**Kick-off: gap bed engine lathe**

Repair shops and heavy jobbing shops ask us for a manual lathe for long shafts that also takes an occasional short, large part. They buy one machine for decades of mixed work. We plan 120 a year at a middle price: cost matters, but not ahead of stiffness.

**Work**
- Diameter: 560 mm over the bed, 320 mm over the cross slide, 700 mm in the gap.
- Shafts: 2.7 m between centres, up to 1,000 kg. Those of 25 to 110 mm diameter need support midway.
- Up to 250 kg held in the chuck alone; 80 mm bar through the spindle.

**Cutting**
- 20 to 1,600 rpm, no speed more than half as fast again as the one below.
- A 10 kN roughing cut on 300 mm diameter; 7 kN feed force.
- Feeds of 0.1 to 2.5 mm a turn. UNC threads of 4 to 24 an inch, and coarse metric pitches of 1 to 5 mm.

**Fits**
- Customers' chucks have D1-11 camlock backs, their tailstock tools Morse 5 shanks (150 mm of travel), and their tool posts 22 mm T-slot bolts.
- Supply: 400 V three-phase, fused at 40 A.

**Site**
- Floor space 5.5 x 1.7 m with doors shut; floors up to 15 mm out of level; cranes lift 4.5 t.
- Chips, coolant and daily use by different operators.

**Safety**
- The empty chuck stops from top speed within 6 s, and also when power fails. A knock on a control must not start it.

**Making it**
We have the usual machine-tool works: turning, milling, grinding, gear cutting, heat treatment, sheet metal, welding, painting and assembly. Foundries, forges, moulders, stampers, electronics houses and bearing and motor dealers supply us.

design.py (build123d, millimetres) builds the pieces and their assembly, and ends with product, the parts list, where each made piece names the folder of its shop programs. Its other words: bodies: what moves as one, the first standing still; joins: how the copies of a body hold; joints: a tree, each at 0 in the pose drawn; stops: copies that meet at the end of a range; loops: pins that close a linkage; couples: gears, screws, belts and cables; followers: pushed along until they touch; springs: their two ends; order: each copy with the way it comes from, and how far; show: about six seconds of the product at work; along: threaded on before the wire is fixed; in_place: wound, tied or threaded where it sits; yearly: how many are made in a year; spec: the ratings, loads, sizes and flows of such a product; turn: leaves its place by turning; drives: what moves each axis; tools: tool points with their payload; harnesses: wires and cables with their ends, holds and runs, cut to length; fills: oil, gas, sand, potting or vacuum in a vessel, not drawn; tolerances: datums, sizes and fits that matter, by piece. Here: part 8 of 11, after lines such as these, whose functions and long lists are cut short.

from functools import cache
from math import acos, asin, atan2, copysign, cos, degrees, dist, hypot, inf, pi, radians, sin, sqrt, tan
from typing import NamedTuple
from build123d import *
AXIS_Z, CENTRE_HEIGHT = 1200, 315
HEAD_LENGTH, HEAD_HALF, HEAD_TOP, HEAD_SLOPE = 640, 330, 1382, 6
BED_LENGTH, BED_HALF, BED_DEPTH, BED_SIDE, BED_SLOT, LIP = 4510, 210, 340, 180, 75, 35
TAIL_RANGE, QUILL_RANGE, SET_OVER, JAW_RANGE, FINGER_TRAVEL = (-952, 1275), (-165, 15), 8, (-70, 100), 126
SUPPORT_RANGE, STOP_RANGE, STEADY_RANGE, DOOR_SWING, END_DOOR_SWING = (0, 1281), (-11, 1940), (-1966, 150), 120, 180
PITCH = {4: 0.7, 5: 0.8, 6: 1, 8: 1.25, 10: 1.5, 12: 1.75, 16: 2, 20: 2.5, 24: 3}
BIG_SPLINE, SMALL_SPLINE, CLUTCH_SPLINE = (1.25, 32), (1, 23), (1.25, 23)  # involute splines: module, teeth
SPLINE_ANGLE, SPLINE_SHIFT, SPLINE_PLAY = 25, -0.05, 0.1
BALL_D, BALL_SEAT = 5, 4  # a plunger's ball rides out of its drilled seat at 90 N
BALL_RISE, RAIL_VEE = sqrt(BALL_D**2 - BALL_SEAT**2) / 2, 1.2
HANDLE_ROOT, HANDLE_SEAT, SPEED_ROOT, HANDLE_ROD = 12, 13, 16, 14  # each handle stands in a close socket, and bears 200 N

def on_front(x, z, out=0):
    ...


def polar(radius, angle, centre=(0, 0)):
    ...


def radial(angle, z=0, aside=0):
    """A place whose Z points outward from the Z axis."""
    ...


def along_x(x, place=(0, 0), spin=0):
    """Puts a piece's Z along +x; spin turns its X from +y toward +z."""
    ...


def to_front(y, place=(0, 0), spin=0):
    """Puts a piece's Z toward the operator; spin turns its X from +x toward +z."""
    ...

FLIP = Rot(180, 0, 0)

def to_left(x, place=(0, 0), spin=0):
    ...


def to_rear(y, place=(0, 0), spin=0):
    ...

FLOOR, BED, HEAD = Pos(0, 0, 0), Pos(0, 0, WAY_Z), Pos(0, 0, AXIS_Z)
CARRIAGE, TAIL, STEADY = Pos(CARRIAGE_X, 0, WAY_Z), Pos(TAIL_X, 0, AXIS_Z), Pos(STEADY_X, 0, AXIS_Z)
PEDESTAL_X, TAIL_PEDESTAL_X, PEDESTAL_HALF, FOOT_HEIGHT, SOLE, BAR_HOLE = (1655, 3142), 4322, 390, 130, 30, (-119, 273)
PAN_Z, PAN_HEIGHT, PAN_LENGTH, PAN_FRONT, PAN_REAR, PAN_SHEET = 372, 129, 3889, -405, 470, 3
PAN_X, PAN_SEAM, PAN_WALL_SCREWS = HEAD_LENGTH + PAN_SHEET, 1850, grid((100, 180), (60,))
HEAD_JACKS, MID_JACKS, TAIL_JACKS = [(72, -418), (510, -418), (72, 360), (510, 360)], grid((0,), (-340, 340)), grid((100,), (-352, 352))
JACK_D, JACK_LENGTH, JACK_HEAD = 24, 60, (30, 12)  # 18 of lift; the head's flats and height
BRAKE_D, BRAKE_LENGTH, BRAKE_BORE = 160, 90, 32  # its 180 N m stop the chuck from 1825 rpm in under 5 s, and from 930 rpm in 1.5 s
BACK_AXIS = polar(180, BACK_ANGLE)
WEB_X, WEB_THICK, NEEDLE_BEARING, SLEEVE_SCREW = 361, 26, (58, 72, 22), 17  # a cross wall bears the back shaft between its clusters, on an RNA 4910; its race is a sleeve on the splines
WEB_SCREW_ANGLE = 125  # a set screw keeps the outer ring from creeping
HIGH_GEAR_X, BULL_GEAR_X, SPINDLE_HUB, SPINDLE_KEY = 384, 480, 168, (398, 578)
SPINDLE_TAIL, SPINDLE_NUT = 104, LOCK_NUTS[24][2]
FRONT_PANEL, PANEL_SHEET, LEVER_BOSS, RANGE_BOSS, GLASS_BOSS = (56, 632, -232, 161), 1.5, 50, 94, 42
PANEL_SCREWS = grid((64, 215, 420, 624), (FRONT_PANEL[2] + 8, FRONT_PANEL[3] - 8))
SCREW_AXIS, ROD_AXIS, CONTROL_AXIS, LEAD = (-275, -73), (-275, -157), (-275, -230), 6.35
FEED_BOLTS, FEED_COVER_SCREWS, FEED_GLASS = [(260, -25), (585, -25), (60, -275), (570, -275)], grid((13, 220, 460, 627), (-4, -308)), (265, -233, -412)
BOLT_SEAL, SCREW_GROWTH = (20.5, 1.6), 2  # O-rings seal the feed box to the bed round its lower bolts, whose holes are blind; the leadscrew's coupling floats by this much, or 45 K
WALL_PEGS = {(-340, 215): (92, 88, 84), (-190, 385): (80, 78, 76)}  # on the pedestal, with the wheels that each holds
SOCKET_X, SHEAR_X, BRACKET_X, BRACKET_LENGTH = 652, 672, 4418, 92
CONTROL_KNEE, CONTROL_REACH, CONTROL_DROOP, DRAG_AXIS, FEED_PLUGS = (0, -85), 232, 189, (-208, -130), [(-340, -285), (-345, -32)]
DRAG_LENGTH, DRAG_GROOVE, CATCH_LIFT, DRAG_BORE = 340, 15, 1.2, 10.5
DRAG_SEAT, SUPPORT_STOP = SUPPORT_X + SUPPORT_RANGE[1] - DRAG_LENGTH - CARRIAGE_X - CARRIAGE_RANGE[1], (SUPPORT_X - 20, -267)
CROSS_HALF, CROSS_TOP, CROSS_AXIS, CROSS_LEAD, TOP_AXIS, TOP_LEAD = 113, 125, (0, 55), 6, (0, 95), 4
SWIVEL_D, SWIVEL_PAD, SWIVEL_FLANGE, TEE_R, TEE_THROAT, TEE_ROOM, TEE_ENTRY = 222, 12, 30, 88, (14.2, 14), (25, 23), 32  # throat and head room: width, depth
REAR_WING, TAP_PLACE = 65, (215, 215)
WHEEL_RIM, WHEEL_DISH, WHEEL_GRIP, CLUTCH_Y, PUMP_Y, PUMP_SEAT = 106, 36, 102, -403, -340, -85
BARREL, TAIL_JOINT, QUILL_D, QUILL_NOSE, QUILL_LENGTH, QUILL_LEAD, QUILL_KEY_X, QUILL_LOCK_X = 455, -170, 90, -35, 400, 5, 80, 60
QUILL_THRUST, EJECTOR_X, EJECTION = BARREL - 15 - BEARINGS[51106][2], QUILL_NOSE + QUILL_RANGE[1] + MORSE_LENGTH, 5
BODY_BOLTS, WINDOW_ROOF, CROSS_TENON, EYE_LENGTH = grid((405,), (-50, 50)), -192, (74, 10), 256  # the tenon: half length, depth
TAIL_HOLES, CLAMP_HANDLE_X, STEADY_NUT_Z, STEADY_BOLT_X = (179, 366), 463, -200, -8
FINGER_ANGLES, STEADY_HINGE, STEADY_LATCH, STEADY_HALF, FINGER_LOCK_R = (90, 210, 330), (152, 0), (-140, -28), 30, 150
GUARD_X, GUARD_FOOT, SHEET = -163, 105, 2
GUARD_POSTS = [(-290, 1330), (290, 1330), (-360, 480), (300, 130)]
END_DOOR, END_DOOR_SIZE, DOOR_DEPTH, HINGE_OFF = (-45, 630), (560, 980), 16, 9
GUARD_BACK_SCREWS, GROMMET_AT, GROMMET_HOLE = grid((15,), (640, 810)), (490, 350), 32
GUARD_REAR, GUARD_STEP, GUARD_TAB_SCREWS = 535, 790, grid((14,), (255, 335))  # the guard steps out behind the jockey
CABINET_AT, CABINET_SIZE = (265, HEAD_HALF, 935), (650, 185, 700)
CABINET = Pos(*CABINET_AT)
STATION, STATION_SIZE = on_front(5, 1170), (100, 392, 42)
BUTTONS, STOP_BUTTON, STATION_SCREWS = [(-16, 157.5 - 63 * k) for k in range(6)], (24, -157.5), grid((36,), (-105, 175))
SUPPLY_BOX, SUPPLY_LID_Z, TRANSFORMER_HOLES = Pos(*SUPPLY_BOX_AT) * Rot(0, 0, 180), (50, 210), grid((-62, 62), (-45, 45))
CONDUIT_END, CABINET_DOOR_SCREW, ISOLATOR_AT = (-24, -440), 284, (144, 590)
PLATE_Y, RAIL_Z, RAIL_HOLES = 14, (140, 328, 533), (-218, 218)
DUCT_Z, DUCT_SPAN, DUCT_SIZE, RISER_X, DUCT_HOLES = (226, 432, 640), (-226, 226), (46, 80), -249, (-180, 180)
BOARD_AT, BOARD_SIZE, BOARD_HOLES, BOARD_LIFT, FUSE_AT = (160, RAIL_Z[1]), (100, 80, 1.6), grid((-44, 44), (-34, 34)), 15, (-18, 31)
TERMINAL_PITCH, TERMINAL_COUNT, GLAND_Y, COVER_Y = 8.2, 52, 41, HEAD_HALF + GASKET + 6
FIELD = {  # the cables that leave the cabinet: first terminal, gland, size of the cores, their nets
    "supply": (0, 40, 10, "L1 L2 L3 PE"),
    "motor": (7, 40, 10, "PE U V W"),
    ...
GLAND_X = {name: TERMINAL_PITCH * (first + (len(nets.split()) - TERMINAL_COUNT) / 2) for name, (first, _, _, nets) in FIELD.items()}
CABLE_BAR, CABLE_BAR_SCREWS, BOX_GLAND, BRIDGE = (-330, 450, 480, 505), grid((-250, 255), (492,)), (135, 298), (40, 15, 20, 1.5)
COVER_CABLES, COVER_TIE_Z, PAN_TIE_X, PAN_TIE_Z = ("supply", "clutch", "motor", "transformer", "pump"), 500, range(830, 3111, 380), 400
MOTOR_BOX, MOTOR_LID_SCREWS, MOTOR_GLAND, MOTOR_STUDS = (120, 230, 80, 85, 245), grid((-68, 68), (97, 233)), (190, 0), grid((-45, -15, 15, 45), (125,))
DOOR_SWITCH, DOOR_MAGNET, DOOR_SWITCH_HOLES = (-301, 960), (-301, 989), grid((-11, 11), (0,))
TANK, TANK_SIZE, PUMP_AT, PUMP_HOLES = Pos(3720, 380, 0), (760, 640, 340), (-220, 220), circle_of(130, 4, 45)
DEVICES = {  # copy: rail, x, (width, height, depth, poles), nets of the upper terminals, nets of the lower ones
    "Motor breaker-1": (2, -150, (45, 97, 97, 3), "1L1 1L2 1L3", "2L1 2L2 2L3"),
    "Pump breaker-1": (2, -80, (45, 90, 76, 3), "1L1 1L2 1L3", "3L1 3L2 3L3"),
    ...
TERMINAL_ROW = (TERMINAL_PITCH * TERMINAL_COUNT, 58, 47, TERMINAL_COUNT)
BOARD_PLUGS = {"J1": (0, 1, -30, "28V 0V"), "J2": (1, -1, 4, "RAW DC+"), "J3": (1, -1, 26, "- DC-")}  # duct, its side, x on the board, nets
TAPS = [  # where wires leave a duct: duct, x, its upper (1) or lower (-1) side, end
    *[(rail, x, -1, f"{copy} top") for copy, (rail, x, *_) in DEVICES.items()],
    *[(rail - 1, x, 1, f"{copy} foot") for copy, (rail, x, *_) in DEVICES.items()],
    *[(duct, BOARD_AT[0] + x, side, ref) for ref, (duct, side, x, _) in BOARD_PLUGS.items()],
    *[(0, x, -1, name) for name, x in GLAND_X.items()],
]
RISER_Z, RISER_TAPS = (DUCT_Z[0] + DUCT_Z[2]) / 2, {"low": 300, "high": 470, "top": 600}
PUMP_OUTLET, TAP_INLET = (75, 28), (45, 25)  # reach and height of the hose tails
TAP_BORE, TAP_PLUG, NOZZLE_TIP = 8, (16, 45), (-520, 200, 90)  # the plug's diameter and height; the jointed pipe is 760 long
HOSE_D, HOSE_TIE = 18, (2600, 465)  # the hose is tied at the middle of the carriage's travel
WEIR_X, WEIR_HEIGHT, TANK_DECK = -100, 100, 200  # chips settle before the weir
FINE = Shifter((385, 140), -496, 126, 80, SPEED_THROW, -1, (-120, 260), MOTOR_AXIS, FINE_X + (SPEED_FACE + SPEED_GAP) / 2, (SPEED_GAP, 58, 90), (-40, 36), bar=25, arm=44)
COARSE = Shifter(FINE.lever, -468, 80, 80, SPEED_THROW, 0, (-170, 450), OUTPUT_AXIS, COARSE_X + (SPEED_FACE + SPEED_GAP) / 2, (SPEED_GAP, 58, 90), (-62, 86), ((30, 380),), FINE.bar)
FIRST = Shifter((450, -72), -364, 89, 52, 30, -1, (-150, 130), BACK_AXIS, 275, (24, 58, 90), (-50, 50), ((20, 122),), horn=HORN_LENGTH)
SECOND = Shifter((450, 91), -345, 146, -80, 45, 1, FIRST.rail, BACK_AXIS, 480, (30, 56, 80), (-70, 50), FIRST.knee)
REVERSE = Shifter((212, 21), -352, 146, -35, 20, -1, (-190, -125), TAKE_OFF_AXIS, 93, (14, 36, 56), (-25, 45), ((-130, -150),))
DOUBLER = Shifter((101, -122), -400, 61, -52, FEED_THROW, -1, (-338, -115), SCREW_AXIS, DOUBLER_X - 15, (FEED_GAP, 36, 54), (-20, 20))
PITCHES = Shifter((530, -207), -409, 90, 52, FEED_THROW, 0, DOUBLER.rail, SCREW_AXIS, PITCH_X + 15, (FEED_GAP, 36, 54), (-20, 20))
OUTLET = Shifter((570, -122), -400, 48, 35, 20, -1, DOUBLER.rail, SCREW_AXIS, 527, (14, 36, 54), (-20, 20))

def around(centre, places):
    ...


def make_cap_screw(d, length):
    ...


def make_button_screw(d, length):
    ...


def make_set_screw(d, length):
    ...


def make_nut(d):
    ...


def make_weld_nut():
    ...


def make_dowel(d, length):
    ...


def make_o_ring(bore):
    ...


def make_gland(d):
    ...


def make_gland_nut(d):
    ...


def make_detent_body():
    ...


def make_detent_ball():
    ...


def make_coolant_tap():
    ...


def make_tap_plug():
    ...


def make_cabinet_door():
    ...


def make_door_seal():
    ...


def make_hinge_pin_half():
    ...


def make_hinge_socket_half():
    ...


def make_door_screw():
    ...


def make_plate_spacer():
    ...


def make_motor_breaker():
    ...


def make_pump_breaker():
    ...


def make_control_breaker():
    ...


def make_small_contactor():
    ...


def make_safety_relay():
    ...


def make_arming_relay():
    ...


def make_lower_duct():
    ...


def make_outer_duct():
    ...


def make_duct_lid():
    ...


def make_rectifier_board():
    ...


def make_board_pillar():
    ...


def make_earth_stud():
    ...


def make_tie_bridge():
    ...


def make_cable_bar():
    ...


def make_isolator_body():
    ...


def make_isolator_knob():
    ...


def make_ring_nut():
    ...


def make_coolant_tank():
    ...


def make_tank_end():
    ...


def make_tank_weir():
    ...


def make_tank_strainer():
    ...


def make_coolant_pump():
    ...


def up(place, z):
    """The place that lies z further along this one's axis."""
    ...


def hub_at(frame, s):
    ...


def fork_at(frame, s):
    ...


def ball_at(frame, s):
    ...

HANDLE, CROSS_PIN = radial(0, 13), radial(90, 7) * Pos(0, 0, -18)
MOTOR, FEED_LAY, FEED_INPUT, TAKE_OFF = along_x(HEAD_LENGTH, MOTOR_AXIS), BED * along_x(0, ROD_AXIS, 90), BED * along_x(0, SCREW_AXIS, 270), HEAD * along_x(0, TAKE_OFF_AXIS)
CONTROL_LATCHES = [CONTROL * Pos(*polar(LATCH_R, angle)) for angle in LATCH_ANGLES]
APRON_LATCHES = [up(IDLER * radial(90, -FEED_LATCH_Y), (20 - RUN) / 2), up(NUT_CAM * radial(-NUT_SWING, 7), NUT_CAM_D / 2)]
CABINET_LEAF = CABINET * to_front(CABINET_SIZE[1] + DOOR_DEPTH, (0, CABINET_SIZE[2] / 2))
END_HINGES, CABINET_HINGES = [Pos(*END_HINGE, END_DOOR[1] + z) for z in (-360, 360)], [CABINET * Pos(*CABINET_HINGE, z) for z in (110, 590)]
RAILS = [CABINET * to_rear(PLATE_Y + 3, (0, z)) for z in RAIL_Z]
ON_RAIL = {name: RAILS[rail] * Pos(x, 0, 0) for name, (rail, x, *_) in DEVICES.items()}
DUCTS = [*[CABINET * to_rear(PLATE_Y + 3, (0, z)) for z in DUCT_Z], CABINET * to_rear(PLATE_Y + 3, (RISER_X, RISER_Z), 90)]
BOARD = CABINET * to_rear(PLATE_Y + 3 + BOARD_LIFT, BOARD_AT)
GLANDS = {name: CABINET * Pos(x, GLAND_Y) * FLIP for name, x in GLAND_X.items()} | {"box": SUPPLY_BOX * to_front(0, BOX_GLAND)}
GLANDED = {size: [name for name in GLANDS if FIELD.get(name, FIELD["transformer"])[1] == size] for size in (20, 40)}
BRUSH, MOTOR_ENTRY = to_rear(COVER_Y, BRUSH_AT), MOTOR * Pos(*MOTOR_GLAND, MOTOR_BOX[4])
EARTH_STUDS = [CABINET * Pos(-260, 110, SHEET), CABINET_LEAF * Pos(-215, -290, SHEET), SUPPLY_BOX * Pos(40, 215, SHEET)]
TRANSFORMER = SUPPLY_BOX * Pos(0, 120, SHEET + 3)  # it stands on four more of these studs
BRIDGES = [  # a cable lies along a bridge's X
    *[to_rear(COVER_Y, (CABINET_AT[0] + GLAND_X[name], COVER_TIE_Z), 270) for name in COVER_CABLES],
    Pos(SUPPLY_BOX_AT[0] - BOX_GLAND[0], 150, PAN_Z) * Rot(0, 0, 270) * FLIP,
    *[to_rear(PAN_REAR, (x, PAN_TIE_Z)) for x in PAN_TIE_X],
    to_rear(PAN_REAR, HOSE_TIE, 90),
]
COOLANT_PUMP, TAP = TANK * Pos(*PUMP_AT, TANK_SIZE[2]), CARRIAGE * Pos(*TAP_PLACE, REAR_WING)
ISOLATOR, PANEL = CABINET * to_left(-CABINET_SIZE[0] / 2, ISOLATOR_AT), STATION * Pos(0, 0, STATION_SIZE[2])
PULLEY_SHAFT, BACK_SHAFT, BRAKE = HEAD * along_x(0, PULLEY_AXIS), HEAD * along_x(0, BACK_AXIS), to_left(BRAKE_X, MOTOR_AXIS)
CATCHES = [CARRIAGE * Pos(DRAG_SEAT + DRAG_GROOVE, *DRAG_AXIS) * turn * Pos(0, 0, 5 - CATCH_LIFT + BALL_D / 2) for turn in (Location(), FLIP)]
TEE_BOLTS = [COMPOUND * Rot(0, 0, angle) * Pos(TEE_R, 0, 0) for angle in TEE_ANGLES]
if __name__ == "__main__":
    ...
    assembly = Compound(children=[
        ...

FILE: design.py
        *[ON_RAIL[f"Small contactor-{k}"] * make_small_contactor() for k in (1, 2)],  # Small contactor
        ON_RAIL["Safety relay-1"] * make_safety_relay(),  # Safety relay-1
        ON_RAIL["Arming relay-1"] * make_arming_relay(),  # Arming relay-1
        ON_RAIL["Motor breaker-1"] * make_motor_breaker(),  # Motor breaker-1
        ON_RAIL["Pump breaker-1"] * make_pump_breaker(),  # Pump breaker-1
        *[ON_RAIL[f"Control breaker-{k}"] * make_control_breaker() for k in (1, 2)],  # Control breaker
        ISOLATOR * make_isolator_body(),  # Isolator body-1
        ISOLATOR * make_isolator_knob(),  # Isolator knob-1
        ISOLATOR * make_ring_nut(),  # Ring nut-8
        *[place * make_lower_duct() for place in DUCTS[:2]],  # Lower duct
        *[place * make_outer_duct() for place in DUCTS[2:]],  # Outer duct
        *[place * make_duct_lid() for place in DUCTS],  # Duct lid
        *[place * Pos(x, 0, 1.5) * make_button_screw(4, 8) for place in DUCTS for x in DUCT_HOLES],  # Button screw M4x8
        BOARD * make_rectifier_board(),  # Rectifier board-1
        *[BOARD * Pos(*place) * make_board_pillar() for place in BOARD_HOLES],  # Board pillar
        *[BOARD * Pos(*place, BOARD_SIZE[2]) * make_button_screw(4, 8) for place in BOARD_HOLES],  # Button screw M4x8
        up(CABINET_LEAF, DOOR_DEPTH) * make_door_seal(),  # Door seal-1
        CABINET_LEAF * make_cabinet_door(),  # Cabinet door-1
        *[place * Rot(0, 0, -90) * make_hinge_pin_half() for place in CABINET_HINGES],  # Hinge pin half
        *[place * make_hinge_socket_half() for place in CABINET_HINGES],  # Hinge socket half
        CABINET_LEAF * Pos(CABINET_DOOR_SCREW, 0, DOOR_DEPTH + SHEET) * make_weld_nut(),  # Weld nut-2
        CABINET_LEAF * Pos(CABINET_DOOR_SCREW, 0, 0) * FLIP * make_door_screw(),  # Door screw-2
        *[place * make_earth_stud() for place in EARTH_STUDS],  # Earth stud
        *[TRANSFORMER * Pos(x, y, -3) * make_earth_stud() for x, y in TRANSFORMER_HOLES],  # Earth stud
        *[up(place, 5) * make_nut(6) for place in EARTH_STUDS],  # Nut M6
        *[GLANDS[name] * make_gland(20) for name in GLANDED[20]],  # Gland M20
        *[GLANDS[name] * make_gland_nut(20) for name in GLANDED[20]],  # Gland nut M20
        *[GLANDS[name] * make_gland(40) for name in GLANDED[40]],  # Gland M40
        *[GLANDS[name] * make_gland_nut(40) for name in GLANDED[40]],  # Gland nut M40
        MOTOR_ENTRY * make_gland(40),  # Gland M40-3
        *[MOTOR * along_x(MOTOR_BOX[1] + 5, place) * make_cap_screw(6, 16) for place in MOTOR_LID_SCREWS],  # Cap screw M6x16
        *[place * make_tie_bridge() for place in BRIDGES],  # Tie bridge
        *[to_left(0, place) * make_plate_spacer() for place in CABLE_BAR_SCREWS],  # Plate spacer
        Pos(SHEET - PLATE_Y, 0, 0) * make_cable_bar(),  # Cable bar-1
        *[to_left(SHEET - PLATE_Y - 3, place) * make_cap_screw(10, 30) for place in CABLE_BAR_SCREWS],  # Cap screw M10x30
        # coolant
        TANK * make_coolant_tank(),  # Coolant tank-1
        *[TANK * Pos(x, 0, 0) * make_tank_end() for x in (-TANK_SIZE[0] / 2, TANK_SIZE[0] / 2 - SHEET)],  # Tank end
        TANK * Pos(WEIR_X, 0, 0) * make_tank_weir(),  # Tank weir-1
        up(TANK, TANK_SIZE[2]) * make_tank_strainer(),  # Tank strainer-1
        COOLANT_PUMP * make_coolant_pump(),  # Coolant pump-1
        *[TANK * Pos(x, y, TANK_SIZE[2] + 8) * make_cap_screw(6, 16) for x, y in around(PUMP_AT, PUMP_HOLES)],  # Cap screw M6x16
        *[TANK * Pos(x, y, TANK_SIZE[2] - SHEET) * FLIP * make_nut(6) for x, y in around(PUMP_AT, PUMP_HOLES)],  # Nut M6
        TAP * make_coolant_tap(),  # Coolant tap-1
        TAP * along_x(0, (0, TAP_PLUG[1])) * make_tap_plug(),  # Tap plug-1
        *[up(place, CATCH_LIFT + 0.3 - BALL_D / 2) * make_detent_body() for place in CATCHES],  # Detent body
        *[place * make_detent_ball() for place in CATCHES],  # Detent ball
        BED * to_front(12 - BED_SIDE, SUPPORT_STOP) * make_dowel(10, 24),  # Dowel 10x24-24
        *[to_rear(COVER_Y + SHEET, place) * make_button_screw(4, 8) for place in GUARD_TAB_SCREWS],  # Button screw M4x8
        *[up(place, SWIVEL_FLANGE) * make_nut(12) for place in TEE_BOLTS],  # Nut M12
        up(BACK_SHAFT * radial(90, WEB_X + SLEEVE_SCREW), BIG_SPLINE[0] * (BIG_SPLINE[1] / 2 + 1 + SPLINE_SHIFT) + 12) * make_set_screw(6, 12),  # Set screw M6x12-11
        *[to_rear(s.rail[0] - 18, (x, s.rail[1])) * make_dowel(6, 36) for s in (COARSE, FINE) for x in s.pins],  # Dowel 6x36

        *[BED * to_front(-BED_SIDE - BOLT_SEAL[1] / 2, place) * make_o_ring(16) for place in FEED_BOLTS[2:]],  # O-ring 16x2
        *[on_front(0, AXIS_Z, PANEL_SHEET) * Pos(*place) * make_button_screw(4, 8) for place in PANEL_SCREWS],  # Button screw M4x8
        *[to_front(PAN_FRONT, place) * make_cap_screw(6, 16) for place in around((PAN_X, PAN_Z), PAN_WALL_SCREWS)],  # Cap screw M6x16
        *[to_rear(PAN_FRONT + PAN_SHEET, place) * make_nut(6) for place in around((PAN_X, PAN_Z), PAN_WALL_SCREWS)],  # Nut M6
        up(HEAD * along_x(WEB_X, BACK_AXIS) * radial(WEB_SCREW_ANGLE), NEEDLE_BEARING[1] / 2 + 30) * make_set_screw(8, 30),  # Set screw M8x30-7
    ])

# ---------------------------------------------------------------- the product
IRON, WAY_IRON, PLATE, WELDABLE, THIN = "cast iron", "cast iron GJL-300", "mild steel S235", "structural steel S355", "steel DC01"
STEEL, ALLOY, GEAR, BRONZE = "steel C45", "alloy steel 42CrMo4", "case-hardening steel 16MnCr5", "bronze CuSn12"
GREY, LIGHT, DARK, BLACK = "#77746a paint", "#a6a08f paint", "#4c4b42 paint", "#2c2c2b paint"
BRIGHT, BARE, BLACKENED, ZINC, CASE, JOINTING = "steel", "cast iron", "blackened steel", "zinc steel", "light grey plastic", "dark grey plastic"
MAIN_MOTOR = "three-phase motor IEC 160 B5, 400 V 15 kW 1460 rpm"
DISC_CLUTCH, DISC_BRAKE = "electromagnetic multi-disc clutch 24 V 45 W, 200 N m", "spring-set multi-disc brake 24 V 50 W, 180 N m"
DETENT_UNIT, OIL_UNIT, LIVE_CENTRE = "spring ball plunger M8x16, 60 N", "spring-return plunger oil pump M20x1.5", "live centre MT5"
CAM_SWITCH, MAIN_SWITCH, COOLANT_TAP = "rotary cam limit switch, five adjustable cams, 24 V", "lockable main switch 400 V 40 A", "coolant tap with jointed nozzle, M12 stud"
PUSH_BUTTON, STOP_UNIT, DOOR_HINGE = "push button switch 22 mm, spring return", "emergency stop switch 22 mm, latching", "weld-on hinge 14 x 80"
X, Y, Z, AWAY = [1, 0, 0], [0, 1, 0], [0, 0, 1], 900


def point(place, x=0, y=0, z=0):
    return list((place * Pos(x, y, z)).position)


def axis_of(place):
    return list(place.z_axis.direction)


def slant(axis, angle, length=1):
    """A way square to that axis."""
    u, v = polar(length, angle)
    return [0, u, v] if axis == "X" else [u, 0, v]


def male(d, pitch, z0, z1, place=FLOOR):
    return {"male": True, "d": d, "pitch": pitch, "from": point(place, z=z0), "to": point(place, z=z1)}


def female(d, pitch, z0, z1, place=FLOOR):
    return {**male(d, pitch, z0, z1, place), "male": False}


def jack_threads(places):
    return [female(JACK_D, PITCH[JACK_D], 0, SOLE, Pos(*place)) for place in places]


def made(folder, material, finish, *threads):
    return {"folder": folder, "material": material, "finish": finish, **({"threads": list(threads)} if threads else {})}


def bought(name, finish, grams, *threads, **more):
    return {"bought": name, "finish": finish, "grams": grams, **({"threads": list(threads)} if threads else {}), **more}


def copies(piece, first, last):
    return [f"{piece}-{k}" for k in range(first, last + 1)]


def joint(kind, body, on, at, axis, travel=None, **more):
    """Each joint has the name of the body that it moves."""
    return {"name": body, "type": kind, "on": on, "moves": body, "at": at, "axis": axis, **({"range": list(travel)} if travel else {}), **more}


def geared(follows, drive, ratio, follower, driver, **more):
    return {"follows": follows, "drive": drive, "ratio": ratio, "between": [follower, driver], **more}


HANDLE_THREAD, HANDLE_STEM = female(10, 1.5, -10, 10, HANDLE), male(10, 1.5, -8, HANDLE_SEAT)
SWITCH_INSERTS = [female(4, 0.7, 0, 8, Pos(*place)) for place in DOOR_SWITCH_HOLES]
DUCT_COPIES = ["Lower duct-1", "Lower duct-2", "Outer duct-1", "Outer duct-2"]
SHIFTERS = [  # name, module, sizes, sliding gear, its shaft, rail, clips
    ("coarse", FLOOR, COARSE, "Coarse cluster-1", "output shaft", "Speed rail-1", ["Dowel 6x36-14", "Dowel 6x36-15"]),
    ("fine", FLOOR, FINE, "Fine cluster-1", "clutch shaft", "Speed rail-2", ["Dowel 6x36-16", "Dowel 6x36-17"]),
    ("reverse", HEAD, REVERSE, "Reverse gear-1", "take-off shaft", "Reverse rail-1", ["E-clip 12-1", "E-clip 12-2"]),
    ("first", HEAD, FIRST, "First cluster-1", "back shaft", "Range rail-1", ["E-clip 12-3", "E-clip 12-4"]),
    ("second", HEAD, SECOND, "Second cluster-1", "back shaft", "Range rail-1", ["E-clip 12-5", "E-clip 12-6"]),
    ("doubler", BED, DOUBLER, "Doubler cluster-1", "feed input", "Feed rail-1", ["E-clip 12-7", "E-clip 12-8"]),
    ("pitch", BED, PITCHES, "Pitch cluster-1", "feed output", "Feed rail-1", ["E-clip 12-9", "E-clip 12-10"]),
    ("outlet", BED, OUTLET, "Slip gear-1", "feed output", "Feed rail-1", ["E-clip 12-11", "E-clip 12-12"]),
]
SHIFT_JOINTS, SHIFT_LOOPS, SHIFT_COUPLES, SHIFT_STOPS, SHIFT_DETENTS = [], [], [], [], []
for number, (name, frame, s, gear, shaft, bar, clips) in enumerate(SHIFTERS, 1):
    ends = [way - s.chosen for way in (-1, 1)]
    middle, ball = point(frame, s.x, *s.shaft), f"Detent ball-{number}"
    SHIFT_JOINTS += [
        joint("hinge", f"{name} lever", "frame", point(hub_at(frame, s), z=-10), Y, sorted(end * s.swing for end in ends), holds_by=[ball, bar]),
        joint("slide", f"{name} fork", "frame", point(fork_at(frame, s)), X),
        joint("slide", f"{name} cluster", shaft, middle, X),
        joint("slide", f"{name} detent", f"{name} fork", point(ball_at(frame, s)), Y, (-1, 0)),
    ]
    SHIFT_LOOPS += [{"between": [f"{name} fork", f"{name} lever"], "type": "slot", "at": point(frame, s.pin[0], s.rail[0] - 19, s.pin[1]), "axis": Y, "along": Z}]
    SHIFT_COUPLES += [geared(f"{name} cluster", f"{name} fork", 1, gear, f"{name.capitalize()} fork-1")]
    SHIFT_STOPS += [{"joint": f"{name} lever", "at": end * s.swing, "between": [f"{name.capitalize()} fork-1", clip]} for end, clip in zip(ends, clips)]
    SHIFT_DETENTS += [{"joint": f"{name} detent", "between": [ball, bar], "toward": 1}]

LEVER_DETENTS = [  # name, ball, the body that carries it, the piece with its seats, its place
    *[(f"control {k}", f"Detent ball-{11 + k}", "control rod", "Feed box-1", up(place, HEAD_LENGTH + BALL_RISE)) for k, place in enumerate(CONTROL_LATCHES, 1)],
    ("feed lever", "Detent ball-15", "carriage", "Feed lever shaft-1", up(APRON_LATCHES[0], BALL_RISE)),
    ("nut lever", "Detent ball-16", "carriage", "Nut cam-1", up(APRON_LATCHES[1], BALL_RISE)),
]
TAIL_FREE = {"clamp lever": 45, "lever nut": 45}
BED_CLEARED = {**TAIL_FREE, "steady": STEADY_RANGE[1], "tailstock": TAIL_RANGE[1], "support": SUPPORT_RANGE[1], "bed stop": STOP_RANGE[1]}

# Wiring. The works' 400 V, fused 40 A, passes the main switch to three breakers: motor, coolant pump and transformer.
# Stop button and end door lie in both channels of the safety relay, whose output 24S feeds all coils. A button starts the motor
# forward or in reverse, only with the control rod in neutral, and its contactor holds itself and locks the other out. The motor then idles.
# The rod works only clutch and brake, and starts the spindle only with two movements of a lever: first against the way that the motor runs,
# which closes the arming relay for 2 s, then through neutral the running way. The clutch's contactor then holds itself until the rod leaves that place.
# So a knock either way starts nothing, and any lever stops with one movement. The jog key closes the clutch while it is held, with the rod
# in neutral; with the motor off it frees the brake, and the chuck can be turned by hand to change gear.
# The transformer's 28 V tap gives these two their 24 V of direct current, through the rectifier board.
POWER_NETS = {  # mm2, amps, colour
    "L1 L2 L3 1L1 1L2 1L3": (10, 30, "black"), "2L1 2L2 2L3 U V W": (10, 29, "black"), "3L1 3L2 3L3 PU PV PW": (1.5, 0.4, "black"), "4L1 4L2": (1.5, 0.5, "black"),
    "24T 28T 24V 28V 0V": (1, 6, "red"), "RAW DC+ DC-": (1, 4, "blue"), "PE": (10, 0, "green-yellow"),
}
NETS = {net: rating for nets, rating in POWER_NETS.items() for net in nets.split()}
CONTROL_WIRE, CORE_COLOURS = (0.75, 0.2, "red"), "brown black grey blue white red green yellow violet pink orange turquoise".split()
KEY_NETS = ["NEUTRAL FWD", "NEUTRAL REV", "24S 0V", "NEUTRAL CLUTCH", "HOLD PUMP", "24S HOLD", "S11 STOP1 S21 STOP2"]  # motor forward, reverse, ready lamp, jog, coolant on, all off, stop
KEY_COPIES = ["Button body-1", "Button body-2", "Pilot lamp-1", "Button body-5", "Button body-3", "Button body-4", "Stop body-1"]
UPWARD, DOWNWARD, GLAND_TAIL = Rot(-90, 0, 0), Rot(90, 0, 0), 119


def wire_end(on, by, place, **more):
    """The wires leave along the place's Z; its pins count along X."""
    return {"on": on, "by": by, "at": point(place), "out": axis_of(place), "row": list(place.x_axis.direction), **more}


def hold(place, **by):
    return {**by, "at": point(place), "along": list(place.x_axis.direction)}


def gland_hold(name):
    size = next(size for size, names in GLANDED.items() if name in names)
    return hold(GLANDS[name] * radial(0, 9), by=f"Gland M{size}-{GLANDED[size].index(name) + 1}")


def bridge_hold(number, name):
    return hold(BRIDGES[number - 1] * Pos(0, 0, BRIDGE[1] + FIELD[name][1] / 4 + 0.2), tie=f"Tie bridge-{number}")


def terminals(copy, place, size, side):
    """The upper (1) or lower (-1) terminals of a rail device."""
    width, height, depth, poles = size
    row = place * Pos(0, -side * height / 2, depth / 2) * Rot(side * 90, 0, 0)
    return wire_end(copy, "ferrule", row, pins={str(k + 1): point(row, width * ((k + 0.5) / poles - 0.5)) for k in range(poles)})


def field_end(name, side):
    count = len(FIELD[name][3].split())
    return terminals("Terminal row-1", RAILS[0] * Pos(GLAND_X[name], 0, 0), (TERMINAL_PITCH * count, *TERMINAL_ROW[1:3], count), side)


def earth_end(number, angle, z=3):
    return wire_end(f"Earth stud-{number}", "ring M6", EARTH_STUDS[number - 1] * radial(angle, z) * Rot(0, 0, 180))


def dressed(*via):
    return {"via": list(via), "dressed": True}


def chained(pins, thin=()):
    """One wire from each pin to the next on the same net; those to the ends named in thin feed a small breaker."""
    wires, last = [], {}
    for end, nets in pins.items():
        for k, net in enumerate(nets.split(), 1):
            size, amps, colour = (2.5, 1, "black") if end in thin else NETS.get(net, CONTROL_WIRE)
            if net in last and net != "-":
                wires.append([net, last[net], f"{end}.{k}", f"{size} mm2 {colour} flex", amps])
            last[net] = f"{end}.{k}"
    return wires


def field_cable(name, to="unit"):
    _, gland, size, nets = FIELD[name]
    colours = iter(CORE_COLOURS)
    cores = [[net, str(k), str(k), "green-yellow" if net == "PE" else next(colours), min(NETS.get(net, CONTROL_WIRE)[1], 4 * size)] for k, net in enumerate(nets.split(), 1)]
    return {"kind": f"{len(cores)}x{size} cable", "d": gland / 2, "from": name, "to": to, "cores": cores}


def single_cable(name, unit, holds, way):
    """A cable from the cabinet's terminals, through its gland and down the gearbox cover."""
    holds = {"gland": gland_hold(name), "cover": bridge_hold(COVER_CABLES.index(name) + 1, name), **holds}
    return {"name": f"{name.capitalize()} cable", "after": "Ring nut-8", "ends": {name: field_end(name, -1), "unit": unit}, "holds": holds,
            "runs": [[name, GLAND_TAIL - 3 * (FIELD[name][1] == 40), "gland", 440, "cover", *way, "unit"]], "cables": [field_cable(name)]}


def cabinet_harness():
    ends = {"mains in": wire_end("Isolator body-1", "ferrule", ISOLATOR * Pos(0, -36, -40) * DOWNWARD, pitch=16),
            "mains out": wire_end("Isolator body-1", "ferrule", ISOLATOR * Pos(0, 36, -40) * UPWARD, pitch=16)}
    pins = {"mains in": "L1 L2 L3", "mains out": "1L1 1L2 1L3"}
    for copy, (_, _, size, upper, lower) in DEVICES.items():
        for name, side, nets in ((f"{copy} top", 1, upper), (f"{copy} foot", -1, lower)):
            ends[name], pins[name] = terminals(copy, ON_RAIL[copy], size, side), nets
    for ref, (*_, nets) in BOARD_PLUGS.items():
        ends[ref], pins[ref] = {"board": "Rectifier board-1", "ref": ref}, nets
    for name, (*_, nets) in FIELD.items():
        ends[name], pins[name] = field_end(name, 1), nets if name == "supply" else nets.replace("PE", "-")
    ends["stud"], pins["stud"] = earth_end(1, 270), "PE"

    lane = lambda x, z: CABINET * Pos(x, PLATE_Y + 3 + DUCT_SIZE[1] / 2, z)
    holds = {name: hold(lane(RISER_X, z) * Rot(0, -90, 0)) for name, z in (RISER_TAPS | {"middle": DUCT_Z[1]}).items()}
    runs, first = [], []
    for duct, z in enumerate(DUCT_Z):
        *taps, (_, last_x, _, last) = sorted(tap for tap in TAPS if tap[0] == duct)
        forks = []
        for _, x, _, name in taps:
            if not forks or x - forks[-1][0] > 18:
                forks.append((x, f"duct {duct + 1} fork {len(forks) + 1}"))
                holds[forks[-1][1]] = hold(lane(x, z))
            runs.append(dressed(forks[-1][1], name))
        runs += [dressed(forks[-1][1], point(lane(last_x, z)), last), dressed(*[name for _, name in forks]) | {"in": DUCT_COPIES[duct]}]
        first.append(forks[0][1])
    beside = lambda z: point(lane(RISER_X - 50, z))
    runs += [
        dressed("low", "middle", "high", "top") | {"in": DUCT_COPIES[3]},
        dressed("low", point(lane(RISER_X, DUCT_Z[0])), first[0]), dressed("middle", first[1]), dressed("top", point(lane(RISER_X, DUCT_Z[2])), first[2]),
        dressed("high", beside(RISER_TAPS["high"]), point(ISOLATOR, 0, 110, -40), "mains out"),
        dressed("top", beside(RISER_TAPS["top"]), beside(DUCT_Z[2] + 40), point(ISOLATOR, 0, -90, -40), "mains in"),
        dressed("low", beside(RISER_TAPS["low"]), beside(60), point(EARTH_STUDS[0], 0, -75, 10), "stud"),
    ]
    return {"name": "Cabinet", "after": "Button screw M4x8-26", "ends": ends, "holds": holds, "runs": runs, "wires": chained(pins, ("Pump breaker-1 top", "Control breaker-1 top"))}


def guard_harness():
    """Four cables pass through a grommet behind the bed into the end guard; the thickest goes on through the conduit to the buttons."""
    names, (x, y) = ["station", "door", "rod", "brake"], CONDUIT_END
    on_bar = lambda y: Pos(SHEET - PLATE_Y - 1.5, y, CABLE_BAR[3] + 10) * Rot(0, 0, 270)
    trunk = lambda y: STATION * Pos(10, y, 14) * Rot(0, 0, 90)
    ends = {name: field_end(name, -1) for name in names} | {
        "coil": wire_end("Brake body-1", "lead", up(BRAKE * radial(225, 20), BRAKE_D / 2), pitch=3),
        "switch": wire_end("Control switch-1", "M12 8", BED * to_left(-82, CONTROL_AXIS)),
        "reed": wire_end("Door switch-1", "M12 4", along_x(GUARD_X + 12, DOOR_SWITCH), exit=[0, 0, -1]),
        "cores": {"by": "strip", **hold(STATION * Pos(x, -STATION_SIZE[1] / 2 - 50, 20) * Rot(0, 0, 90))},
    }
    holds = {f"{name} gland": gland_hold(name) for name in names} | {f"tie {k}": hold(on_bar(y), tie="Cable bar-1") for k, y in enumerate(range(430, -201, -70), 1)}
    holds["gather"] = hold(CABINET * Pos(GLAND_X["door"], GLAND_Y, -140) * Rot(0, 90, 0))
    runs = [[name, GLAND_TAIL, f"{name} gland", length, "gather"] for name, length in zip(names, (160, 135, 145, 165))] + [
        {"via": ["gather", 875, [220, 460, 540], [50, *GROMMET_AT], [-10, *GROMMET_AT], [-60, 495, 410], [-35, 500, 480], "tie 1", *[item for k in range(2, 11) for item in (70.5, f"tie {k}")]], "cover": "spiral"},
        ["tie 8", 350, [-30, -108, 505], [-36, -92, 430], [-34, -70, 310], "coil"],
        ["tie 10", 300, [-50, -260, 520], [-140, -275, 560], [-150, -275, 630], "switch"],
        ["tie 10", 580, [-40, -270, 520], [-110, -330, 600], [-120, -305, 860], "reed"],
        ["tie 10", 585, [-16, -290, 520], [-16, -335, 580], [-16, -335, 690], point(STATION, x, y, -55), point(STATION, x, y, -28), point(STATION, x, y + 14, 6), point(STATION, x, y + 48, 20), "cores"],
    ]
    pins, way = {"cores": FIELD["station"][3]}, ["cores", point(STATION, x, -STATION_SIZE[1] / 2 + 12, 14), point(STATION, 4, BUTTONS[-1][1], 6)]
    for k, (copy, nets, (u, v)) in reversed(list(enumerate(zip(KEY_COPIES, KEY_NETS, [*BUTTONS, STOP_BUTTON])))):
        ends[copy], pins[copy] = wire_end(copy, "screw", STATION * Pos(u, v + 11, 18) * UPWARD, pitch=3), nets
        fork = f"key fork {min(max(k, 1), 5)}"
        if fork not in holds:
            holds[fork] = hold(trunk(v + 36))
            way.append(fork)
        runs.append(dressed(fork, *[point(trunk(v + 22))] * (k == 0), copy))
    runs.append(dressed(*way))
    cables = [field_cable(name, to) for name, to in zip(names, ("cores", "reed", "switch", "coil"))]
    return {"name": "End guard", "after": "Ring nut-8", "ends": ends, "holds": holds, "runs": runs, "cables": cables, "wires": chained(pins)}


PAN_TIES = {f"pan {k}": bridge_hold(k + 6, "pump") for k in range(1, len(PAN_TIE_X) + 1)}
HARNESSES = [
    cabinet_harness(),
    guard_harness(),
    single_cable("supply", {"by": "open", "at": [CABINET_AT[0] + GLAND_X["supply"], 640, 11], "out": [0, -1, 0]}, {}, [670, [CABINET_AT[0] + GLAND_X["supply"], 440, 90]]),
    single_cable("clutch", wire_end("Clutch brush-1", "M12 4", BRUSH * Pos(0, 0, 30) * Rot(0, 0, 90), exit=[-1, 0, 0]), {}, [450, [385, 410, 270], point(BRUSH, -130, 0, 55)]),
    single_cable("motor", wire_end("Motor case-1", "ring M6", MOTOR * Pos(180, 0, MOTOR_STUDS[0][1]), pins={str(k): point(MOTOR, 180, *place) for k, place in enumerate(MOTOR_STUDS, 1)}),
                 {"entry": hold(MOTOR_ENTRY * radial(0, 9), by="Gland M40-3")}, [1210, [440, 365, 300], [900, 385, 230], point(MOTOR_ENTRY, 85, 0, 120), "entry", GLAND_TAIL]),
    single_cable("transformer", wire_end("Transformer-1", "ferrule", up(TRANSFORMER, 155), pitch=16),
                 {"pan": bridge_hold(6, "transformer"), "entry": gland_hold("box")}, [580, [480, 350, 360], [660, 350, 350], "pan", 305, "entry", 315, point(SUPPLY_BOX, 60, 110, 295)]),
    single_cable("pump", wire_end("Coolant pump-1", "mould", COOLANT_PUMP * to_left(-30, (72, 130))), PAN_TIES, [440, [560, 440, 410], [660, 490, 400], *[item for tie in PAN_TIES for item in (tie, 383)][:-1], 445]),
    {"name": "Coolant hose",
     "ends": {"pump": wire_end("Coolant pump-1", "fitting", COOLANT_PUMP * to_left(-PUMP_OUTLET[0], (0, PUMP_OUTLET[1]))),
              "tap": wire_end("Coolant tap-1", "fitting", TAP * to_rear(TAP_INLET[0], (0, TAP_INLET[1])))},
     "holds": {"pan": hold(BRIDGES[-1] * Pos(0, 0, BRIDGE[1] + HOSE_D / 2 + 0.2), tie=f"Tie bridge-{len(BRIDGES)}")},
     "runs": [["pump", 970, [2700, 520, 310], "pan", 2050, [2590, 430, 590], [2480, 350, 430], [2300, 350, 400], [1950, 350, 400], [1760, 360, 480], [1770, 370, 650], point(CARRIAGE, TAP_PLACE[0] - 40, 380, -60), "tap"]],
     "cables": [{"kind": f"PU hose {HOSE_D}x13 black", "d": HOSE_D, "from": "pump", "to": "tap"}]},
    {"name": "Door bond", "after": "Hinge socket half-4",
     "ends": {"box": earth_end(1, 20, 4), "door": earth_end(2, 90)},
     "runs": [["box", 335, point(EARTH_STUDS[0], 50, 20, 60), point(EARTH_STUDS[0], 45, 30, 170), "door"]], "wires": [["PE", "box.1", "door.1", "4 mm2 green-yellow flex"]]},
    {"name": "Box bond", "after": "Ring nut-8",
     "ends": {"terminal": wire_end("Transformer-1", "ferrule", TRANSFORMER * to_rear(12, (-40, 144))), "box": earth_end(3, 180)},
     "runs": [["terminal", 200, point(SUPPLY_BOX, -40, 200, 120), point(SUPPLY_BOX, -40, 215, 30), "box"]], "wires": [["PE", "terminal.1", "box.1", "2.5 mm2 green-yellow flex"]]},
]

product = {
    "name": "Gap bed engine lathe 630 x 3000",
    "yearly": 120,
    "pieces": {
        "Head pedestal": made("head_pedestal", IRON, GREY, *[female(10, 1.5, 0, 17, along_x(0, place)) for place in GUARD_POSTS[2:]], *[female(12, 1.75, 0, 17, along_x(0, place)) for place in WALL_PEGS], *jack_threads(HEAD_JACKS)),
        "Coarse crank": made("coarse_crank", STEEL, BRIGHT),
        "Coarse tube": made("coarse_tube", STEEL, BRIGHT),
        "Coarse hub": made("coarse_hub", STEEL, BLACKENED, female(10, 1.5, 16, 20 + HANDLE_SEAT, HANDLE)),
        "Short handle": made("short_handle", STEEL, BRIGHT, HANDLE_STEM),
        "Coarse fork": made("coarse_fork", WAY_IRON, BARE),
        "Speed rail": made("speed_rail", STEEL, BRIGHT),
        "Small spacer": made("small_spacer", STEEL, BRIGHT),
        "Long crank": made("long_crank", STEEL, BRIGHT),
        "Speed lever shaft": made("speed_lever_shaft", ALLOY, BRIGHT, HANDLE_THREAD),
        "Speed hub": made("speed_hub", STEEL, BRIGHT),
        "Lay gear 50": made("lay_gear_50", GEAR, BRIGHT),
        "Lay spacer": made("lay_spacer", STEEL, BRIGHT),
        "Lay gear 21": made("lay_gear_21", GEAR, BRIGHT),
        "Lay gear 35": made("lay_gear_35", GEAR, BRIGHT),
        "Fine cluster": made("fine_cluster", GEAR, BRIGHT),
        "Fine fork": made("fine_fork", WAY_IRON, BARE),
        "Clutch shaft": made("clutch_shaft", ALLOY, BRIGHT),
        "Lay gear 55": made("lay_gear_55", GEAR, BRIGHT),
        "Lay gear 45": made("lay_gear_45", GEAR, BRIGHT),
        "Lay shaft": made("lay_shaft", ALLOY, BRIGHT),
        "Coarse cluster": made("coarse_cluster", GEAR, BRIGHT),
        "Output shaft": made("output_shaft", ALLOY, BRIGHT),
        "Brake flange": made("brake_flange", IRON, DARK),
        "Blind cap": made("blind_cap", IRON, DARK),
        "Deep cap": made("deep_cap", IRON, DARK),
        "Bearing housing": made("bearing_housing", IRON, DARK),
        "Gearbox cover": made("gearbox_cover", PLATE, GREY),
        "Supply box": made("supply_box", THIN, GREY),
        "Supply box end": made("supply_box_end", THIN, GREY),
        "Box spacer": made("box_spacer", PLATE, GREY),
        "Supply box lid": made("supply_box_lid", THIN, GREY),
        "Chip pan": made("chip_pan", PLATE, GREY),
        "Tail chip pan": made("tail_chip_pan", PLATE, GREY),
        "Pan end": made("pan_end", PLATE, GREY),
        "Pan collar": made("pan_collar", PLATE, GREY),
        "Middle pedestal": made("middle_pedestal", IRON, GREY, *jack_threads(MID_JACKS)),
        "Tail pedestal": made("tail_pedestal", IRON, GREY, *jack_threads(TAIL_JACKS)),
        "Levelling screw": made("levelling_screw", STEEL, BLACKENED, male(JACK_D, PITCH[JACK_D], -JACK_LENGTH, -3)),
        "Bed": made("bed", WAY_IRON, DARK),
        "Gap block": made("gap_block", WAY_IRON, DARK),
        "Gap rack": made("gap_rack", STEEL, BLACKENED),
        "Rack": made("rack", STEEL, BLACKENED),
        "Headstock": made("headstock", IRON, GREY, *[female(10, 1.5, 0, 17, along_x(0, place)) for place in around((0, -AXIS_Z), GUARD_POSTS[:2])]),
        "Take off bush": made("take_off_bush", BRONZE, "bronze"),
        "Reverse gear": made("reverse_gear", GEAR, BRIGHT),
        "Reverse fork": made("reverse_fork", WAY_IRON, BARE),
        "Reverse rail": made("reverse_rail", STEEL, BRIGHT),
        "Take off shaft": made("take_off_shaft", ALLOY, BRIGHT),
        "Reverse idler": made("reverse_idler", GEAR, BRIGHT),
        "Idler axle": made("idler_axle", STEEL, BRIGHT),
        "Crank washer": made("crank_washer", STEEL, BRIGHT),
        "Reverse lever shaft": made("reverse_lever_shaft", STEEL, BRIGHT, HANDLE_THREAD),
        "Pulley shaft gear": made("pulley_shaft_gear", GEAR, BRIGHT),
        "Pulley shaft": made("pulley_shaft", GEAR, BRIGHT),
        "Spindle feed gear": made("spindle_feed_gear", GEAR, BRIGHT),
        "Bull gear": made("bull_gear", GEAR, BRIGHT),
        "High gear": made("high_gear", GEAR, BRIGHT),
        "First cluster": made("first_cluster", GEAR, BRIGHT),
        "First fork": made("first_fork", WAY_IRON, BARE),
        "Middle crank": made("middle_crank", STEEL, BRIGHT),
        "Second cluster": made("second_cluster", GEAR, BRIGHT),
        "Second fork": made("second_fork", WAY_IRON, BARE),
        "First lever shaft": made("first_lever_shaft", STEEL, BRIGHT, HANDLE_THREAD),
        "Second lever shaft": made("second_lever_shaft", STEEL, BRIGHT, HANDLE_THREAD),
        "Range rail": made("range_rail", STEEL, BRIGHT),
        "Back shaft": made("back_shaft", ALLOY, BRIGHT),
        "Middle sleeve": made("middle_sleeve", GEAR, BRIGHT),
        "Spindle": made("spindle", ALLOY, BRIGHT, male(120, 2, -SPINDLE_NUT, 0), male(130, 2, HIGH_GEAR_X - 30, HIGH_GEAR_X + 1)),
        "Front cap": made("front_cap", IRON, DARK),
        "Rear cap": made("rear_cap", IRON, DARK),
        "Range hub": made("range_hub", STEEL, BRIGHT),
        "Lever hub": made("lever_hub", STEEL, BRIGHT),
        "Long handle": made("long_handle", STEEL, BRIGHT, HANDLE_STEM),
        "Speed plate": made("speed_plate", "aluminium 5052-H32", "aluminium"),
        "Rating plate": made("rating_plate", "aluminium 5052-H32", BLACK),
        "Headstock lid": made("headstock_lid", IRON, GREY),
        "Feed box": made("feed_box", IRON, GREY),
        "Feed gear 42": made("feed_gear_42", GEAR, BRIGHT),
        "Feed spacer": made("feed_spacer", STEEL, BRIGHT),
        "Feed gear 36": made("feed_gear_36", GEAR, BRIGHT),
        "Feed gear 48": made("feed_gear_48", GEAR, BRIGHT),
        "Feed gear 28": made("feed_gear_28", GEAR, BRIGHT),
        "Feed gear 56": made("feed_gear_56", GEAR, BRIGHT),
        "Feed lay shaft": made("feed_lay_shaft", STEEL, BRIGHT),
        "Feed rod gear": made("feed_rod_gear", GEAR, BRIGHT),
        "Oil wheel 36": made("oil_wheel_36", IRON, BARE),
        "Oil wheel 28": made("oil_wheel_28", IRON, BARE),
        "Oil wheel axle": made("oil_wheel_axle", STEEL, BRIGHT),
        "Doubler cluster": made("doubler_cluster", GEAR, BRIGHT),
        "Doubler fork": made("doubler_fork", WAY_IRON, BARE),
        "Pitch cluster": made("pitch_cluster", GEAR, BRIGHT),
        "Pitch fork": made("pitch_fork", WAY_IRON, BARE),
        "Slip gear": made("slip_gear", GEAR, BRIGHT),
        "Outlet fork": made("outlet_fork", WAY_IRON, BARE),
        "Feed rail": made("feed_rail", STEEL, BRIGHT),
        "Feed input shaft": made("feed_input_shaft", ALLOY, BRIGHT),
        "Feed output shaft": made("feed_output_shaft", STEEL, BRIGHT),
        "Quadrant cap": made("quadrant_cap", IRON, DARK),
        "Feed cap": made("feed_cap", IRON, DARK),
        "Coupling bush": made("coupling_bush", BRONZE, "bronze"),
        "Leadscrew coupling": made("leadscrew_coupling", GEAR, BRIGHT),
        "Feed rod coupling": made("feed_rod_coupling", STEEL, BRIGHT),
        "Feed cover": made("feed_cover", IRON, LIGHT),
        "Selector shaft": made("selector_shaft", STEEL, BRIGHT, HANDLE_THREAD),
        "Pitch knob shaft": made("pitch_knob_shaft", STEEL, BRIGHT),
        "Pitch knob": made("pitch_knob", STEEL, BRIGHT),
        "Feed plate": made("feed_plate", "aluminium 5052-H32", "aluminium"),
        "Speed lever": made("speed_lever", ALLOY, BRIGHT, HANDLE_STEM),
        "Saddle": made("saddle", WAY_IRON, DARK),
        "Rear keep plate": made("rear_keep_plate", STEEL, BRIGHT),
        "Front keep plate": made("front_keep_plate", STEEL, BRIGHT),
        "Carriage clamp": made("carriage_clamp", STEEL, BLACKENED),
        "Vee wiper": made("vee_wiper", "rubber PU", "black rubber"),
        "Flat wiper": made("flat_wiper", "rubber PU", "black rubber"),
        "Cross nut": made("cross_nut", BRONZE, "bronze", female(30, CROSS_LEAD, -40, 20, to_front(0, CROSS_AXIS))),
        "Cross screw": made("cross_screw", STEEL, BRIGHT, male(30, CROSS_LEAD, -228, 300)),
        "Apron": made("apron", IRON, LIGHT),
        "Sleeve gear": made("sleeve_gear", STEEL, BRIGHT),
        "Apron bush": made("apron_bush", BRONZE, "bronze"),
        "Control rod tube": made("control_rod_tube", PLATE, BRIGHT),
        "Worm": made("worm", ALLOY, BRIGHT),
        "Worm axle": made("worm_axle", STEEL, BRIGHT),
        "Clutch sleeve shaft": made("clutch_sleeve_shaft", STEEL, BRIGHT),
        "Feed clutch": made("feed_clutch", GEAR, BRIGHT),
        "Long feed pinion": made("long_feed_pinion", GEAR, BRIGHT),
        "Cross feed gear": made("cross_feed_gear", GEAR, BRIGHT),
        "Wormwheel": made("wormwheel", BRONZE, "bronze"),
        "Clutch axle": made("clutch_axle", STEEL, BRIGHT),
        "Rack gear": made("rack_gear", STEEL, BRIGHT),
        "Pinion collar": made("pinion_collar", STEEL, BRIGHT),
        "Rack pinion": made("rack_pinion", GEAR, BRIGHT),
        "Cross idler": made("cross_idler", STEEL, BRIGHT),
        "Clutch fork": made("clutch_fork", WAY_IRON, BARE),
        "Feed lever shaft": made("feed_lever_shaft", STEEL, BRIGHT, HANDLE_THREAD),
        "Half nut": made("half_nut", BRONZE, "bronze", female(44, LEAD, -44, 44, radial(0))),
        "Nut cam": made("nut_cam", STEEL, BRIGHT),
        "Nut lever shaft": made("nut_lever_shaft", STEEL, BRIGHT, HANDLE_THREAD),
        "Pump eccentric": made("pump_eccentric", STEEL, BRIGHT),
        "Apron handle": made("apron_handle", STEEL, BRIGHT, HANDLE_STEM),
        "Nut handle": made("nut_handle", STEEL, BRIGHT, HANDLE_STEM),
        "Handwheel shaft": made("handwheel_shaft", STEEL, BRIGHT),
        "Wheel carrier": made("wheel_carrier", IRON, DARK),
        "Apron dial": made("apron_dial", STEEL, BLACKENED),
        "Dial sleeve": made("dial_sleeve", STEEL, BRIGHT),
        "Handwheel": made("handwheel", IRON, BRIGHT, female(10, 1.5, WHEEL_DISH - 12, WHEEL_DISH + 12, Pos(WHEEL_GRIP, 0))),
        "End washer": made("end_washer", STEEL, BRIGHT),
        "Grip": made("grip", STEEL, BRIGHT, male(10, 1.5, -14, 0)),
        "Head control hub": made("head_control_hub", STEEL, BLACKENED),
        "Apron control hub": made("apron_control_hub", STEEL, BLACKENED),
        "Rod support": made("rod_support", IRON, GREY, female(10, 1.5, -15, 15, along_x(0, DRAG_AXIS))),
        "Drag rod": made("drag_rod", STEEL, BRIGHT, male(10, 1.5, -15, 15)),
        "Support control hub": made("support_control_hub", STEEL, BLACKENED),
        "Control collar": made("control_collar", STEEL, BLACKENED),
        "Leadscrew": made("leadscrew", STEEL, BARE, male(44, LEAD, 720, BRACKET_X - 25), male(30, 1.5, BRACKET_X + 77, BRACKET_X + 90)),
        "Feed rod": made("feed_rod", STEEL, BARE),
        "Control rod": made("control_rod", STEEL, BARE),
        "Shear pin": made("shear_pin", "brass C360", "brass"),
        "Control handle": made("control_handle", STEEL, BRIGHT, male(8, 1.25, 228, 242)),
        "Apron control handle": made("apron_control_handle", STEEL, BRIGHT, male(8, 1.25, -14, 0)),
        "End bracket": made("end_bracket", IRON, GREY),
        "Thread dial housing": made("thread_dial_housing", IRON, DARK),
        "Thread dial": made("thread_dial", STEEL, BRIGHT),
        "Thread dial wheel": made("thread_dial_wheel", BRONZE, "bronze"),
        "Bed stop": made("bed_stop", STEEL, LIGHT),
        "Bed stop jaw": made("bed_stop_jaw", STEEL, BRIGHT),
        "Cross slide": made("cross_slide", WAY_IRON, BARE),
        "Cross gib": made("cross_gib", STEEL, BRIGHT),
        "Cross bracket": made("cross_bracket", IRON, DARK),
        "Cross dial": made("cross_dial", STEEL, BLACKENED),
        "Cross crank": made("cross_crank", WAY_IRON, BRIGHT, female(10, 1.5, 4, 30, Pos(62, 0))),
        "Swivel": made("swivel", WAY_IRON, BARE),
        "Top slide": made("top_slide", WAY_IRON, BARE),
        "Top nut": made("top_nut", BRONZE, "bronze", female(20, TOP_LEAD, -17, 17, along_x(0, TOP_AXIS))),
        "Top gib": made("top_gib", STEEL, BRIGHT),
        "Top screw": made("top_screw", STEEL, BRIGHT, male(20, TOP_LEAD, 58, 257)),
        "Top end plate": made("top_end_plate", STEEL, BRIGHT),
        "Top dial": made("top_dial", STEEL, BRIGHT),
        "Top crank": made("top_crank", STEEL, BRIGHT),
        "Small grip": made("small_grip", STEEL, BRIGHT),
        "Splash shield": made("splash_shield", THIN, BLACK),
        "Shield arm": made("shield_arm", PLATE, BLACK),
        "Tailstock body": made("tailstock_body", IRON, GREY, female(16, 2, 46, 85, to_rear(0, (QUILL_LOCK_X, 0)))),
        "Eye bolt": made("eye_bolt", ALLOY, BRIGHT, male(20, 2.5, -EYE_LENGTH, -178)),
        "Clamp eccentric": made("clamp_eccentric", ALLOY, BRIGHT, female(10, 1.5, -7, 10, radial(0, CLAMP_HANDLE_X))),
        "Clamp handle": made("clamp_handle", STEEL, BRIGHT, male(10, 1.5, -4, 10), male(12, 1.75, 72, 90)),
        "Quill": made("quill", ALLOY, BRIGHT),
        "Quill nut": made("quill_nut", BRONZE, "bronze", female(24, QUILL_LEAD, -50, 12)),
        "Quill screw": made("quill_screw", STEEL, BRIGHT, male(24, QUILL_LEAD, EJECTOR_X, 410)),
        "Tailstock cap": made("tailstock_cap", IRON, GREY),
        "Quill dial": made("quill_dial", STEEL, BLACKENED),
        "Quill lock screw": made("quill_lock_screw", STEEL, BRIGHT, male(16, 2, 50, 88), female(10, 1.5, -20, HANDLE_SEAT, radial(0, 103))),
        "Tailstock base": made("tailstock_base", IRON, GREY),
        "Lever nut": made("lever_nut", STEEL, BLACKENED, female(20, 2.5, 0, 48)),

        "Lever nut handle": made("lever_nut_handle", STEEL, BLACKENED),
        "Clamp stud": made("clamp_stud", ALLOY, BRIGHT, male(20, 2.5, -52, 30), male(20, 2.5, 90, 178)),
        "Clamp plate": made("clamp_plate", STEEL, BLACKENED),
        "Steady base": made("steady_base", IRON, GREY, *[female(30, 3.5, 75, 200, along_x(0) * radial(angle)) for angle in FINGER_ANGLES[1:]]),
        "Steady top": made("steady_top", IRON, GREY, female(30, 3.5, 75, 200)),
        "Knurled nut": made("knurled_nut", STEEL, BRIGHT, female(12, 1.75, 0, 26)),
        "Steady finger": made("steady_finger", STEEL, BRIGHT, male(30, 3.5, 75, 204)),
        "Finger tip": made("finger_tip", BRONZE, "bronze"),
